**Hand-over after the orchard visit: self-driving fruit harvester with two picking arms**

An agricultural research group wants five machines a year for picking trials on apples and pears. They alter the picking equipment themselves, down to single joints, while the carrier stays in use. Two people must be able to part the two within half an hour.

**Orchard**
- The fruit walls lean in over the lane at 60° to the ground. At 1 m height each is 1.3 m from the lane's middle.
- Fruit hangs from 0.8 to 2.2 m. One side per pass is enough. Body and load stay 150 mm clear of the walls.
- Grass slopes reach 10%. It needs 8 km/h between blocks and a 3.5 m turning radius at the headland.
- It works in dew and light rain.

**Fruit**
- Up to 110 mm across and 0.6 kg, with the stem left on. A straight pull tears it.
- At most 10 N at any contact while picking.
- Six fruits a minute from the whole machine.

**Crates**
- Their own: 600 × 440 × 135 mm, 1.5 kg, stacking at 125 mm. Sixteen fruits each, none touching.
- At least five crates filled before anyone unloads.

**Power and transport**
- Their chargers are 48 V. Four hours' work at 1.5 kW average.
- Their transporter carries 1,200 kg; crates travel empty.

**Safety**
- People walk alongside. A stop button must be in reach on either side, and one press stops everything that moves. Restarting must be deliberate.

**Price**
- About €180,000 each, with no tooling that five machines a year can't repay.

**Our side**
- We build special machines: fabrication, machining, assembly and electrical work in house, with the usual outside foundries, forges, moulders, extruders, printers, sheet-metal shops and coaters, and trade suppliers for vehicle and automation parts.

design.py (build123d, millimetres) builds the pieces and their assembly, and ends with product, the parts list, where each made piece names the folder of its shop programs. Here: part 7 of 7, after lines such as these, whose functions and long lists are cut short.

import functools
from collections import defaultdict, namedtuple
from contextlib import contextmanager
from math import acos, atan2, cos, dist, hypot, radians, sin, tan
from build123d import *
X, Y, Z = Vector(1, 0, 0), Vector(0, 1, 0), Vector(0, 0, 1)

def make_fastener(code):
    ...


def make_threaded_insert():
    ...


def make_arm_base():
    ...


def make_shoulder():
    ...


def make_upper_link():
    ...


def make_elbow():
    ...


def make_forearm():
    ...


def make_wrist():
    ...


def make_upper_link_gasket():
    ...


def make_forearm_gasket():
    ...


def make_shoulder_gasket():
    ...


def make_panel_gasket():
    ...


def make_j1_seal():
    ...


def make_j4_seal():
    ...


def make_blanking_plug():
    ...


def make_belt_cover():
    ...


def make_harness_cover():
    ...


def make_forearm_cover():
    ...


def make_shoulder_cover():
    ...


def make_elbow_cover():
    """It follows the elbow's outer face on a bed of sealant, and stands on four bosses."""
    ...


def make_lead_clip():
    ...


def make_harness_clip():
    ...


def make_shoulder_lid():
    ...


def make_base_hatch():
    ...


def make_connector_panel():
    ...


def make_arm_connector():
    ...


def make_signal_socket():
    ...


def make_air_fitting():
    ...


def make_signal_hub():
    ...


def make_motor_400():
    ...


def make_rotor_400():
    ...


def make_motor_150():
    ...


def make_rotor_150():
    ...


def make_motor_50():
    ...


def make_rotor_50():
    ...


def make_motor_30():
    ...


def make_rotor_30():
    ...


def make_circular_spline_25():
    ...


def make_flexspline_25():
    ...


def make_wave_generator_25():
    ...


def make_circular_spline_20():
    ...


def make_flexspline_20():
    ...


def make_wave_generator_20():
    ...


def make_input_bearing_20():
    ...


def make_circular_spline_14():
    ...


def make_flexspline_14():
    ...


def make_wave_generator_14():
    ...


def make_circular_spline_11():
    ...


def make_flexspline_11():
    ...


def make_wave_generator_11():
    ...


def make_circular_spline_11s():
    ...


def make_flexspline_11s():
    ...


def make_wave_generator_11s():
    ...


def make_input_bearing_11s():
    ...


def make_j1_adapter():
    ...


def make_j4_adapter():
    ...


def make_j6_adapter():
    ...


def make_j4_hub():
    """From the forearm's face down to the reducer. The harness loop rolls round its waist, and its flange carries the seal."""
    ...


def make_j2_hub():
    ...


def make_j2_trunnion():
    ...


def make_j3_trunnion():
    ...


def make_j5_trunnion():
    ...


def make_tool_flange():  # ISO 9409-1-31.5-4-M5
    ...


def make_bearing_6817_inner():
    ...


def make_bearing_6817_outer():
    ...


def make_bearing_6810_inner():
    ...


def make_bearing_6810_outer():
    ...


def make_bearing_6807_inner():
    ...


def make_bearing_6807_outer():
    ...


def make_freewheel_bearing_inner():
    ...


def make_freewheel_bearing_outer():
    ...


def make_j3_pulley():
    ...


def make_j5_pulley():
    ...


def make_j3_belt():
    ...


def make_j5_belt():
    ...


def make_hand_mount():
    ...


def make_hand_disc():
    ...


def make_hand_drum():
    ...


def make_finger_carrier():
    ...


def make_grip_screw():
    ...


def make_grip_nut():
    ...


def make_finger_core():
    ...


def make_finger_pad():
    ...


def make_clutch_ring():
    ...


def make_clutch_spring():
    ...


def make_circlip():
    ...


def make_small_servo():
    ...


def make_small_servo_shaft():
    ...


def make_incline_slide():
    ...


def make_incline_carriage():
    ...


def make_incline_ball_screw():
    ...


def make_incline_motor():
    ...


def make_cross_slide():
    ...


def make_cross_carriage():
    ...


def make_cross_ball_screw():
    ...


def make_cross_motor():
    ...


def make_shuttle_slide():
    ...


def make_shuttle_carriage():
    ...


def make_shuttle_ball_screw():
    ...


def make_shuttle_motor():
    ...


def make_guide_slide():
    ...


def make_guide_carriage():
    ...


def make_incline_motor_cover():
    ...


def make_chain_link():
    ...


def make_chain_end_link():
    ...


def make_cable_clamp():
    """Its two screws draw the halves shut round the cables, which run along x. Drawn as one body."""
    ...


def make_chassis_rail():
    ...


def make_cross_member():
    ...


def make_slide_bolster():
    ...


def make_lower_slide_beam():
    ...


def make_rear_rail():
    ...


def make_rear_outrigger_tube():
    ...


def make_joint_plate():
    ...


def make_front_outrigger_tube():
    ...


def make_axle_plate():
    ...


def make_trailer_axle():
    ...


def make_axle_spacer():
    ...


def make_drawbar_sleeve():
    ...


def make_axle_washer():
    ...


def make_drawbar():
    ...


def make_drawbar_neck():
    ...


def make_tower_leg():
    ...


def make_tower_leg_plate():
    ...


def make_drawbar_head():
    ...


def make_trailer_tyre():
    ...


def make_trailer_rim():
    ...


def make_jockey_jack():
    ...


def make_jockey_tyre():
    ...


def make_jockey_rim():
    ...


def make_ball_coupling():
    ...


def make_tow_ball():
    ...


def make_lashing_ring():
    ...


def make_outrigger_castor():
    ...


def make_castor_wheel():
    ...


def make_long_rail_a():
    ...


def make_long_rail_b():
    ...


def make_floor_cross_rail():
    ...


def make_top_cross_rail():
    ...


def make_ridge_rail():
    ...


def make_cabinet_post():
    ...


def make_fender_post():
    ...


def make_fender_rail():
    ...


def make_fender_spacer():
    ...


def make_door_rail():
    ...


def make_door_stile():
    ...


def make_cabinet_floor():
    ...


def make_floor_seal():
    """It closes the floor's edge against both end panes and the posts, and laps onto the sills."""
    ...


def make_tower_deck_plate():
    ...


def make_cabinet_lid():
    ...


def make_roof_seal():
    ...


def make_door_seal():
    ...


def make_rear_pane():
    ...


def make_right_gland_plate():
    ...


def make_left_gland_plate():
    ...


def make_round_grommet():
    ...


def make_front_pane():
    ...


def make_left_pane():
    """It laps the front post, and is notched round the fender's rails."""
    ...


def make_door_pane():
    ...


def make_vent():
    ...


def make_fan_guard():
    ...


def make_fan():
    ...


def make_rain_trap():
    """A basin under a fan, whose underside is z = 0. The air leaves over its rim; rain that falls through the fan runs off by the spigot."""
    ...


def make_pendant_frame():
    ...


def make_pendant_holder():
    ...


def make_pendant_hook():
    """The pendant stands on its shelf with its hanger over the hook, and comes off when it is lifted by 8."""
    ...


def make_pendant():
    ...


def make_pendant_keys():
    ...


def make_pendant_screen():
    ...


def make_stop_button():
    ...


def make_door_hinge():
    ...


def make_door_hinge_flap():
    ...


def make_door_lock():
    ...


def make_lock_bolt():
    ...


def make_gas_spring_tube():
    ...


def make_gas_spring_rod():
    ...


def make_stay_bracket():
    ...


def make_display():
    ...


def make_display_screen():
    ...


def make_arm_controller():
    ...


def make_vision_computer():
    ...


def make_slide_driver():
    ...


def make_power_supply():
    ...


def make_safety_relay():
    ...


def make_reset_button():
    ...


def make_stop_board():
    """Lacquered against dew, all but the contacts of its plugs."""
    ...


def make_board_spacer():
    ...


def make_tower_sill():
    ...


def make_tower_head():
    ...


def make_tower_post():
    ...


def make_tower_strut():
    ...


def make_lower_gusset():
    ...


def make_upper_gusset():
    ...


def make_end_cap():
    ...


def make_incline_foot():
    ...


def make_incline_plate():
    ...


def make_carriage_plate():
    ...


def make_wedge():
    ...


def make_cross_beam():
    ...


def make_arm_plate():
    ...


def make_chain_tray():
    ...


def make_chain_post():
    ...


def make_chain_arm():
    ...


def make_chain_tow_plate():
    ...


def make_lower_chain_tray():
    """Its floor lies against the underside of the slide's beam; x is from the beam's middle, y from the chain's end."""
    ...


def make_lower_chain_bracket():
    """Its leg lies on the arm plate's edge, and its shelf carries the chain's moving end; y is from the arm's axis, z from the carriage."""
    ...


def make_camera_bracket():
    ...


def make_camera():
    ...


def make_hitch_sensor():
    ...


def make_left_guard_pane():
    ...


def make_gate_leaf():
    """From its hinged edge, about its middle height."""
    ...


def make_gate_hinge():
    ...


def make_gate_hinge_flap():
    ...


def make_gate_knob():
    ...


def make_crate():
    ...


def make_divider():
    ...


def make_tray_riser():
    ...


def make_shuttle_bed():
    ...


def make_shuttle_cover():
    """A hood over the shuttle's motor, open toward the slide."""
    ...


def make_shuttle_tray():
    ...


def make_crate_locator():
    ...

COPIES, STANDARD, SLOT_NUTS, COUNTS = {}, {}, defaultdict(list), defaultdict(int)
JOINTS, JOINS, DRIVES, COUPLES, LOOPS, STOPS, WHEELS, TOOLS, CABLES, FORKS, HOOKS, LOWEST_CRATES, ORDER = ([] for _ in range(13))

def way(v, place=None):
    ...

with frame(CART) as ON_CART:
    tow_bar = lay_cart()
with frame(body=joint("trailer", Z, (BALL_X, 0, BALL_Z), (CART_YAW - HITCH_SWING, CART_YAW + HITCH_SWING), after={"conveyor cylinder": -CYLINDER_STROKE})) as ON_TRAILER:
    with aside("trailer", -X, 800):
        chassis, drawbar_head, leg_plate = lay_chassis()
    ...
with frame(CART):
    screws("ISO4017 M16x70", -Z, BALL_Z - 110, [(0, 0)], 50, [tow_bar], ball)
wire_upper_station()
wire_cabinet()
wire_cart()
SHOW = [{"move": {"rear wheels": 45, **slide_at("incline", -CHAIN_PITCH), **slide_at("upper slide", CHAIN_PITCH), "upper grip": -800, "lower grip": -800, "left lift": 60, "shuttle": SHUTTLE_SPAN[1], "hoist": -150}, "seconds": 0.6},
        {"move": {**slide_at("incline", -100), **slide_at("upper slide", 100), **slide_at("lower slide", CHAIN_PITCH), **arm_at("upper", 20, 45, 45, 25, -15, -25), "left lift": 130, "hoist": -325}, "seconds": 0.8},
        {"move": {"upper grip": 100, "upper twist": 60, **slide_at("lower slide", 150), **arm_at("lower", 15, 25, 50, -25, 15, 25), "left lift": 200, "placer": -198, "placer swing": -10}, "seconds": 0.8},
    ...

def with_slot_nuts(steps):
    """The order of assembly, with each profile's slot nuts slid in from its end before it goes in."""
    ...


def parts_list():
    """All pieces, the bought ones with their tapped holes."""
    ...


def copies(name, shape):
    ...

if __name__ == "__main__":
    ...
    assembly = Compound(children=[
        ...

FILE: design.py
        *copies("Hitch sensor", make_hitch_sensor()),  # Hitch sensor
        *copies("Shuttle bed", make_shuttle_bed()),  # Shuttle bed
        *copies("Shuttle slide", make_shuttle_slide()),  # Shuttle slide
        *copies("Shuttle carriage", make_shuttle_carriage()),  # Shuttle carriage
        *copies("Shuttle ball screw", make_shuttle_ball_screw()),  # Shuttle ball screw
        *copies("Shuttle motor", make_shuttle_motor()),  # Shuttle motor
        *copies("Shuttle cover", make_shuttle_cover()),  # Shuttle cover
        *copies("Tray riser", make_tray_riser()),  # Tray riser
        *copies("Shuttle tray", make_shuttle_tray()),  # Shuttle tray
        *copies("Crate locator", make_crate_locator()),  # Crate locator
        *copies("Left guard pane", make_left_guard_pane()),  # Left guard pane
        *copies("Crate", make_crate()),  # Crate
        *copies("Divider", make_divider()),  # Divider
        *copies("Gate leaf", make_gate_leaf()),  # Gate leaf
        *copies("Gate hinge", make_gate_hinge()),  # Gate hinge
        *copies("Gate hinge flap", make_gate_hinge_flap()),  # Gate hinge flap
        *copies("Gate knob", make_gate_knob()),  # Gate knob
        *copies("Cross member", make_cross_member()),  # Cross member
        *copies("Chassis rail", make_chassis_rail()),  # Chassis rail
        *copies("Axle plate", make_axle_plate()),  # Axle plate
        *copies("Trailer axle", make_trailer_axle()),  # Trailer axle
        *copies("Axle spacer", make_axle_spacer()),  # Axle spacer
        *copies("Trailer tyre", make_trailer_tyre()),  # Trailer tyre
        *copies("Trailer rim", make_trailer_rim()),  # Trailer rim
        *copies("Axle washer", make_axle_washer()),  # Axle washer
        *copies("Drawbar", make_drawbar()),  # Drawbar
        *copies("Tower leg", make_tower_leg()),  # Tower leg
        *copies("Tower leg plate", make_tower_leg_plate()),  # Tower leg plate
        *copies("Drawbar neck", make_drawbar_neck()),  # Drawbar neck
        *copies("Drawbar head", make_drawbar_head()),  # Drawbar head
        *copies("Drawbar sleeve", make_drawbar_sleeve()),  # Drawbar sleeve
        *copies("Jockey jack", make_jockey_jack()),  # Jockey jack
        *copies("Jockey tyre", make_jockey_tyre()),  # Jockey tyre
        *copies("Jockey rim", make_jockey_rim()),  # Jockey rim
        *copies("Rear rail", make_rear_rail()),  # Rear rail
        *copies("Rear outrigger tube", make_rear_outrigger_tube()),  # Rear outrigger tube
        *copies("Lashing ring", make_lashing_ring()),  # Lashing ring
        *copies("Joint plate", make_joint_plate()),  # Joint plate
        *copies("Front outrigger tube", make_front_outrigger_tube()),  # Front outrigger tube
        *copies("Outrigger castor", make_outrigger_castor()),  # Outrigger castor
        *copies("Castor wheel", make_castor_wheel()),  # Castor wheel
        *copies("Floor cross rail", make_floor_cross_rail()),  # Floor cross rail
        *copies("Long rail a", make_long_rail_a()),  # Long rail a
        *copies("Long rail b", make_long_rail_b()),  # Long rail b
        *copies("Cabinet post", make_cabinet_post()),  # Cabinet post
        *copies("Fender post", make_fender_post()),  # Fender post
        *copies("Fender rail", make_fender_rail()),  # Fender rail
        *copies("Cabinet floor", make_cabinet_floor()),  # Cabinet floor
        *copies("Floor seal", make_floor_seal()),  # Floor seal
        *copies("Arm controller", make_arm_controller()),  # Arm controller
        *copies("Vision computer", make_vision_computer()),  # Vision computer
        *copies("Slide driver", make_slide_driver()),  # Slide driver
        *copies("Power supply", make_power_supply()),  # Power supply
        *copies("Safety relay", make_safety_relay()),  # Safety relay
        *copies("Board spacer", make_board_spacer()),  # Board spacer
        *copies("Stop board", make_stop_board()),  # Stop board
        *copies("Top cross rail", make_top_cross_rail()),  # Top cross rail
        *copies("Ridge rail", make_ridge_rail()),  # Ridge rail
        *copies("Door seal", make_door_seal()),  # Door seal
        *copies("Door stile", make_door_stile()),  # Door stile
        *copies("Door rail", make_door_rail()),  # Door rail
        *copies("Pendant frame", make_pendant_frame()),  # Pendant frame
        *copies("Round grommet", make_round_grommet()),  # Round grommet
        *copies("Pendant holder", make_pendant_holder()),  # Pendant holder
        *copies("Pendant hook", make_pendant_hook()),  # Pendant hook
        *copies("Door pane", make_door_pane()),  # Door pane
        *copies("Door lock", make_door_lock()),  # Door lock
        *copies("Lock bolt", make_lock_bolt()),  # Lock bolt
        *copies("Door hinge", make_door_hinge()),  # Door hinge
        *copies("Door hinge flap", make_door_hinge_flap()),  # Door hinge flap
        *copies("Gas spring tube", make_gas_spring_tube()),  # Gas spring tube
        *copies("Gas spring rod", make_gas_spring_rod()),  # Gas spring rod
        *copies("Stay bracket", make_stay_bracket()),  # Stay bracket
        *copies("Pendant", make_pendant()),  # Pendant
        *copies("Pendant keys", make_pendant_keys()),  # Pendant keys
        *copies("Pendant screen", make_pendant_screen()),  # Pendant screen
        *copies("Stop button", make_stop_button()),  # Stop button
        *copies("Rear pane", make_rear_pane()),  # Rear pane
        *copies("Vent", make_vent()),  # Vent
        *copies("Front pane", make_front_pane()),  # Front pane
        *copies("Reset button", make_reset_button()),  # Reset button
        *copies("Right gland plate", make_right_gland_plate()),  # Right gland plate
        *copies("Left gland plate", make_left_gland_plate()),  # Left gland plate
        *copies("Left pane", make_left_pane()),  # Left pane
        *copies("Cabinet lid", make_cabinet_lid()),  # Cabinet lid
        *copies("Fan", make_fan()),  # Fan
        *copies("Fan guard", make_fan_guard()),  # Fan guard
        *copies("Rain trap", make_rain_trap()),  # Rain trap
        *copies("Display", make_display()),  # Display
        *copies("Display screen", make_display_screen()),  # Display screen
        *copies("Tower deck plate", make_tower_deck_plate()),  # Tower deck plate
        *copies("Incline foot", make_incline_foot()),  # Incline foot
        *copies("Roof seal", make_roof_seal()),  # Roof seal
        *copies("Slide bolster", make_slide_bolster()),  # Slide bolster
        *copies("Lower slide beam", make_lower_slide_beam()),  # Lower slide beam
        *copies("Cross slide", make_cross_slide()),  # Cross slide
        *copies("Cross carriage", make_cross_carriage()),  # Cross carriage
        *copies("Cross ball screw", make_cross_ball_screw()),  # Cross ball screw
        *copies("Cross motor", make_cross_motor()),  # Cross motor
        *copies("Lower chain tray", make_lower_chain_tray()),  # Lower chain tray
        *copies("Fender spacer", make_fender_spacer()),  # Fender spacer
        *copies("Arm plate", make_arm_plate()),  # Arm plate
        *copies("Arm base", make_arm_base()),  # Arm base
        *copies("J1 adapter", make_j1_adapter()),  # J1 adapter
        *copies("Motor 400", make_motor_400()),  # Motor 400
        *copies("Rotor 400", make_rotor_400()),  # Rotor 400
        *copies("Circular spline 25", make_circular_spline_25()),  # Circular spline 25
        *copies("Flexspline 25", make_flexspline_25()),  # Flexspline 25
        *copies("Wave generator 25", make_wave_generator_25()),  # Wave generator 25
        *copies("J1 seal", make_j1_seal()),  # J1 seal
        *copies("Panel gasket", make_panel_gasket()),  # Panel gasket
        *copies("Connector panel", make_connector_panel()),  # Connector panel
        *copies("Arm connector", make_arm_connector()),  # Arm connector
        *copies("Signal socket", make_signal_socket()),  # Signal socket
        *copies("Air fitting", make_air_fitting()),  # Air fitting
        *copies("Signal hub", make_signal_hub()),  # Signal hub
        *copies("Base hatch", make_base_hatch()),  # Base hatch
        *copies("Lead clip", make_lead_clip()),  # Lead clip
        *copies("Shoulder", make_shoulder()),  # Shoulder
        *copies("Shoulder lid", make_shoulder_lid()),  # Shoulder lid
        *copies("Upper link", make_upper_link()),  # Upper link
        *copies("Bearing 6817 outer", make_bearing_6817_outer()),  # Bearing 6817 outer
        *copies("Bearing 6817 inner", make_bearing_6817_inner()),  # Bearing 6817 inner
        *copies("J2 hub", make_j2_hub()),  # J2 hub
        *copies("Shoulder gasket", make_shoulder_gasket()),  # Shoulder gasket
        *copies("Shoulder cover", make_shoulder_cover()),  # Shoulder cover
        *copies("J2 trunnion", make_j2_trunnion()),  # J2 trunnion
        *copies("Harness clip", make_harness_clip()),  # Harness clip
        *copies("Motor 150", make_motor_150()),  # Motor 150
        *copies("Rotor 150", make_rotor_150()),  # Rotor 150
        *copies("Elbow", make_elbow()),  # Elbow
        *copies("Bearing 6810 outer", make_bearing_6810_outer()),  # Bearing 6810 outer
        *copies("Bearing 6810 inner", make_bearing_6810_inner()),  # Bearing 6810 inner
        *copies("Elbow cover", make_elbow_cover()),  # Elbow cover
        *copies("Circular spline 20", make_circular_spline_20()),  # Circular spline 20
        *copies("Flexspline 20", make_flexspline_20()),  # Flexspline 20
        *copies("Wave generator 20", make_wave_generator_20()),  # Wave generator 20
        *copies("Input bearing 20", make_input_bearing_20()),  # Input bearing 20
        *copies("J3 pulley", make_j3_pulley()),  # J3 pulley
        *copies("J3 belt", make_j3_belt()),  # J3 belt
        *copies("J3 trunnion", make_j3_trunnion()),  # J3 trunnion
        *copies("J4 adapter", make_j4_adapter()),  # J4 adapter
        *copies("Motor 50", make_motor_50()),  # Motor 50
        *copies("Rotor 50", make_rotor_50()),  # Rotor 50
        *copies("Circular spline 14", make_circular_spline_14()),  # Circular spline 14
        *copies("Flexspline 14", make_flexspline_14()),  # Flexspline 14
        *copies("Wave generator 14", make_wave_generator_14()),  # Wave generator 14
        *copies("J4 hub", make_j4_hub()),  # J4 hub
        *copies("J4 seal", make_j4_seal()),  # J4 seal
        *copies("Forearm", make_forearm()),  # Forearm
        *copies("Motor 30", make_motor_30()),  # Motor 30
        *copies("Rotor 30", make_rotor_30()),  # Rotor 30
        *copies("Blanking plug", make_blanking_plug()),  # Blanking plug
        *copies("Wrist", make_wrist()),  # Wrist
        *copies("Bearing 6807 outer", make_bearing_6807_outer()),  # Bearing 6807 outer
        *copies("Bearing 6807 inner", make_bearing_6807_inner()),  # Bearing 6807 inner
        *copies("Circular spline 11s", make_circular_spline_11s()),  # Circular spline 11s
        *copies("Flexspline 11s", make_flexspline_11s()),  # Flexspline 11s
        *copies("Wave generator 11s", make_wave_generator_11s()),  # Wave generator 11s
        *copies("Input bearing 11s", make_input_bearing_11s()),  # Input bearing 11s
        *copies("J5 pulley", make_j5_pulley()),  # J5 pulley
        *copies("J5 belt", make_j5_belt()),  # J5 belt
        *copies("J5 trunnion", make_j5_trunnion()),  # J5 trunnion
        *copies("Forearm gasket", make_forearm_gasket()),  # Forearm gasket
        *copies("Forearm cover", make_forearm_cover()),  # Forearm cover
        *copies("J6 adapter", make_j6_adapter()),  # J6 adapter
        *copies("Circular spline 11", make_circular_spline_11()),  # Circular spline 11
        *copies("Flexspline 11", make_flexspline_11()),  # Flexspline 11
        *copies("Wave generator 11", make_wave_generator_11()),  # Wave generator 11
        *copies("Tool flange", make_tool_flange()),  # Tool flange
        *copies("Hand mount", make_hand_mount()),  # Hand mount
        *copies("Finger carrier", make_finger_carrier()),  # Finger carrier
        *copies("Clutch ring", make_clutch_ring()),  # Clutch ring
        *copies("Clutch spring", make_clutch_spring()),  # Clutch spring
        *copies("Hand disc", make_hand_disc()),  # Hand disc
        *copies("Freewheel bearing outer", make_freewheel_bearing_outer()),  # Freewheel bearing outer
        *copies("Freewheel bearing inner", make_freewheel_bearing_inner()),  # Freewheel bearing inner
        *copies("Circlip", make_circlip()),  # Circlip
        *copies("Grip nut", make_grip_nut()),  # Grip nut
        *copies("Grip screw", make_grip_screw()),  # Grip screw
        *copies("Finger core", make_finger_core()),  # Finger core
        *copies("Finger pad", make_finger_pad()),  # Finger pad
        *copies("Hand drum", make_hand_drum()),  # Hand drum
        *copies("Small servo", make_small_servo()),  # Small servo
        *copies("Small servo shaft", make_small_servo_shaft()),  # Small servo shaft
        *copies("Upper link gasket", make_upper_link_gasket()),  # Upper link gasket
        *copies("Belt cover", make_belt_cover()),  # Belt cover
        *copies("Harness cover", make_harness_cover()),  # Harness cover
        *copies("Threaded insert", make_threaded_insert()),  # Threaded insert
        *copies("Camera bracket", make_camera_bracket()),  # Camera bracket
        *copies("Camera", make_camera()),  # Camera
        *copies("Lower chain bracket", make_lower_chain_bracket()),  # Lower chain bracket
        *copies("Cable clamp", make_cable_clamp()),  # Cable clamp
        *copies("Tower post", make_tower_post()),  # Tower post
        *copies("Tower head", make_tower_head()),  # Tower head
        *copies("Tower strut", make_tower_strut()),  # Tower strut
        *copies("Upper gusset", make_upper_gusset()),  # Upper gusset
        *copies("Tower sill", make_tower_sill()),  # Tower sill
        *copies("Lower gusset", make_lower_gusset()),  # Lower gusset
        *copies("End cap", make_end_cap()),  # End cap
        *copies("Incline plate", make_incline_plate()),  # Incline plate
        *copies("Incline slide", make_incline_slide()),  # Incline slide
        *copies("Incline carriage", make_incline_carriage()),  # Incline carriage
        *copies("Incline ball screw", make_incline_ball_screw()),  # Incline ball screw
        *copies("Incline motor", make_incline_motor()),  # Incline motor
        *copies("Incline motor cover", make_incline_motor_cover()),  # Incline motor cover
        *copies("Guide slide", make_guide_slide()),  # Guide slide
        *copies("Guide carriage", make_guide_carriage()),  # Guide carriage
        *copies("Chain tray", make_chain_tray()),  # Chain tray
        *copies("Carriage plate", make_carriage_plate()),  # Carriage plate
        *copies("Wedge", make_wedge()),  # Wedge
        *copies("Cross beam", make_cross_beam()),  # Cross beam
        *copies("Chain post", make_chain_post()),  # Chain post
        *copies("Chain arm", make_chain_arm()),  # Chain arm
        *copies("Chain tow plate", make_chain_tow_plate()),  # Chain tow plate
        *copies("Chain end link", make_chain_end_link()),  # Chain end link
        *copies("Chain link", make_chain_link()),  # Chain link
        *copies("Ball coupling", make_ball_coupling()),  # Ball coupling
        *copies("Tow ball", make_tow_ball()),  # Tow ball
        *copies("Lock nut M12", make_fastener("ISO7040 M12")),  # Lock nut M12
        *copies("Dowel 3x6", make_fastener("ISO2338 3x6")),  # Dowel 3x6
        *copies("Dowel 3x14", make_fastener("ISO2338 3x14")),  # Dowel 3x14
        *copies("Dowel 3x28", make_fastener("ISO2338 3x28")),  # Dowel 3x28
        *copies("Dowel 5x12", make_fastener("ISO2338 5x12")),  # Dowel 5x12
        *copies("Dowel 6x16", make_fastener("ISO2338 6x16")),  # Dowel 6x16
        *copies("Bolt M6x20", make_fastener("ISO4017 M6x20")),  # Bolt M6x20
        *copies("Bolt M10x50", make_fastener("ISO4017 M10x50")),  # Bolt M10x50
        *copies("Bolt M10x80", make_fastener("ISO4017 M10x80")),  # Bolt M10x80
        *copies("Bolt M12x20", make_fastener("ISO4017 M12x20")),  # Bolt M12x20
        *copies("Bolt M16x70", make_fastener("ISO4017 M16x70")),  # Bolt M16x70
        *copies("Set screw M3x6", make_fastener("ISO4026 M3x6")),  # Set screw M3x6
        *copies("Nut M4", make_fastener("ISO4032 M4")),  # Nut M4
        *copies("Nut M5", make_fastener("ISO4032 M5")),  # Nut M5
        *copies("Nut M6", make_fastener("ISO4032 M6")),  # Nut M6
        *copies("Nut M8", make_fastener("ISO4032 M8")),  # Nut M8
        *copies("Nut M10", make_fastener("ISO4032 M10")),  # Nut M10
        *copies("Cap screw M3x10", make_fastener("ISO4762 M3x10")),  # Cap screw M3x10
        *copies("Cap screw M3x12", make_fastener("ISO4762 M3x12")),  # Cap screw M3x12
        *copies("Cap screw M3x16", make_fastener("ISO4762 M3x16")),  # Cap screw M3x16
        *copies("Cap screw M3x20", make_fastener("ISO4762 M3x20")),  # Cap screw M3x20
        *copies("Cap screw M4x14", make_fastener("ISO4762 M4x14")),  # Cap screw M4x14
        *copies("Cap screw M4x18", make_fastener("ISO4762 M4x18")),  # Cap screw M4x18
        *copies("Cap screw M4x25", make_fastener("ISO4762 M4x25")),  # Cap screw M4x25
        *copies("Cap screw M4x40", make_fastener("ISO4762 M4x40")),  # Cap screw M4x40
        *copies("Cap screw M5x16", make_fastener("ISO4762 M5x16")),  # Cap screw M5x16

        *copies("Cap screw M5x20", make_fastener("ISO4762 M5x20")),  # Cap screw M5x20
        *copies("Cap screw M5x30", make_fastener("ISO4762 M5x30")),  # Cap screw M5x30
        *copies("Cap screw M6x50", make_fastener("ISO4762 M6x50")),  # Cap screw M6x50
        *copies("Cap screw M8x14", make_fastener("ISO4762 M8x14")),  # Cap screw M8x14
        *copies("Cap screw M8x16", make_fastener("ISO4762 M8x16")),  # Cap screw M8x16
        *copies("Cap screw M8x20", make_fastener("ISO4762 M8x20")),  # Cap screw M8x20
        *copies("Cap screw M8x30", make_fastener("ISO4762 M8x30")),  # Cap screw M8x30
        *copies("Cap screw M8x35", make_fastener("ISO4762 M8x35")),  # Cap screw M8x35
        *copies("Cap screw M8x40", make_fastener("ISO4762 M8x40")),  # Cap screw M8x40
        *copies("Cap screw M8x75", make_fastener("ISO4762 M8x75")),  # Cap screw M8x75
        *copies("Cap screw M8x80", make_fastener("ISO4762 M8x80")),  # Cap screw M8x80
        *copies("Cap screw M8x120", make_fastener("ISO4762 M8x120")),  # Cap screw M8x120
        *copies("Cap screw M10x30", make_fastener("ISO4762 M10x30")),  # Cap screw M10x30
        *copies("Button screw M3x6", make_fastener("ISO7380 M3x6")),  # Button screw M3x6
        *copies("Button screw M3x8", make_fastener("ISO7380 M3x8")),  # Button screw M3x8
        *copies("Button screw M4x8", make_fastener("ISO7380 M4x8")),  # Button screw M4x8
        *copies("Button screw M4x12", make_fastener("ISO7380 M4x12")),  # Button screw M4x12
        *copies("Button screw M5x10", make_fastener("ISO7380 M5x10")),  # Button screw M5x10
        *copies("Button screw M5x12", make_fastener("ISO7380 M5x12")),  # Button screw M5x12
        *copies("Button screw M8x45", make_fastener("ISO7380 M8x45")),  # Button screw M8x45
    ])

    product = {
        "name": "Two-arm orchard fruit harvesting robot vehicle",
        "yearly": 5,
        "pieces": parts_list(),
        "bodies": {body: [name for name, copy in COPIES.items() if copy.body == body] for body in ["cart", *(j["moves"] for j in JOINTS)]},
        "joins": JOINS, "joints": JOINTS, "stops": STOPS, "loops": LOOPS, "couples": COUPLES,
        "drives": DRIVES, "tools": TOOLS,
        # 48 V, 350 A peak: six 8 V batteries in series, through the 300 A fuse on the plus post and the isolator in the inverter's case (50 mm2), to the traction controller.
        #   It drives the transaxle with its brake and encoder (50 mm2) and reads the hitch sensor. The fuse box branches off to the steering servo (20 A, 2.5 mm2),
        #   the crate controller and the charging socket (40 A, 6 mm2 each).
        # Commands: a CAN bus runs in 6 mm cables from the navigation computer to the traction controller, and on to the steering servo, which returns its angle.
        #   Two more pairs in the first carry the obstacle stop to the traction controller's contactors, and two in the second take the steering's torque off with them.
        # 24 V, 10 A, from the traction controller's converter through the fuse box: navigation computer, which feeds and reads both obstacle sensors and the row scanner.
        # Crate controller: both lifts, shuttle, placer and hoist with brakes and encoders; its 24 V outputs work the catches, swing actuator, vacuum pump, conveyor
        #   and its cylinder, and it reads both optical sensors.
        # 200 V, 25 A (50 A peak) for 19 A of load, from the inverter through the 30 mA leakage breaker beside it and the hitch plug (4 mm2)
        #   to the breakers in the power supply: both arm controllers, slide driver, vision computer.
        #   Each arm controller drives six motors through its 12 mm cable (eighteen phases and earth, 0.5 mm2) and their brakes and encoders through its 11 mm cable (0.34 mm2),
        #   and reads its pendant; the slide driver does so for the three slides. All cables in the chains are screened chain cables, rated for bends of 7.5 diameters.
        #   The vision computer feeds the display and one camera. A 6 mm cable from it to the hub in each arm's base serves the other cameras and the hand servos.
        #   A network cable through the hitch plug links it with the cart's controllers.
        # Earth: from the inverter, whose neutral is bonded to it ahead of the leakage breaker, to a stud on the cart's frame, and in the 200 V cable to the power supply, and from there to studs on the cabinet's floor and frame.
        # 24 V, 10 A, from the power supply: both fans, the stop board and, through the safety relay's third contact, the hand servos.
        # Stop: the stop board chains the safety relay's (J7) two loops through both pendants' buttons (J2, J3), the cart's two buttons and gate switch (J5) and the button
        #   on the tree side (J6). The relay's two outputs each hold one of the two contactors in the arm controllers, slide driver (J4), traction and crate controllers;
        #   all brakes close without current. It stays off until the reset button (J6) is pressed and let go, in a third loop through all contactors' mirror contacts.
        # Parted: a box with its own relay, reset button and 24 V supply, not drawn, plugs into the cart's 200 V and nine-pole hitch sockets.
        #   Poles: 4 for the two loops, 3 for the two outputs and their return, 2 for the mirror contacts.
        "cables": CABLES,
        "rolls": {"along": way(X, ON_CART.place), "wheels": WHEELS, "driven_by": "rear wheels"},
        "carries": [{"on": [crate], "newtons": load} for crate, load in zip(LOWEST_CRATES, (570, 1120))],  # crates of sixteen 0.6 kg fruits: six on the left fork, eleven on the right
        "order": with_slot_nuts(ORDER),
        "show": SHOW,
        "spec": {"grams": 850000, "volts": 48, "watts": 1500, "run_hours": 4, "use": "vehicle, outdoor"},
    }
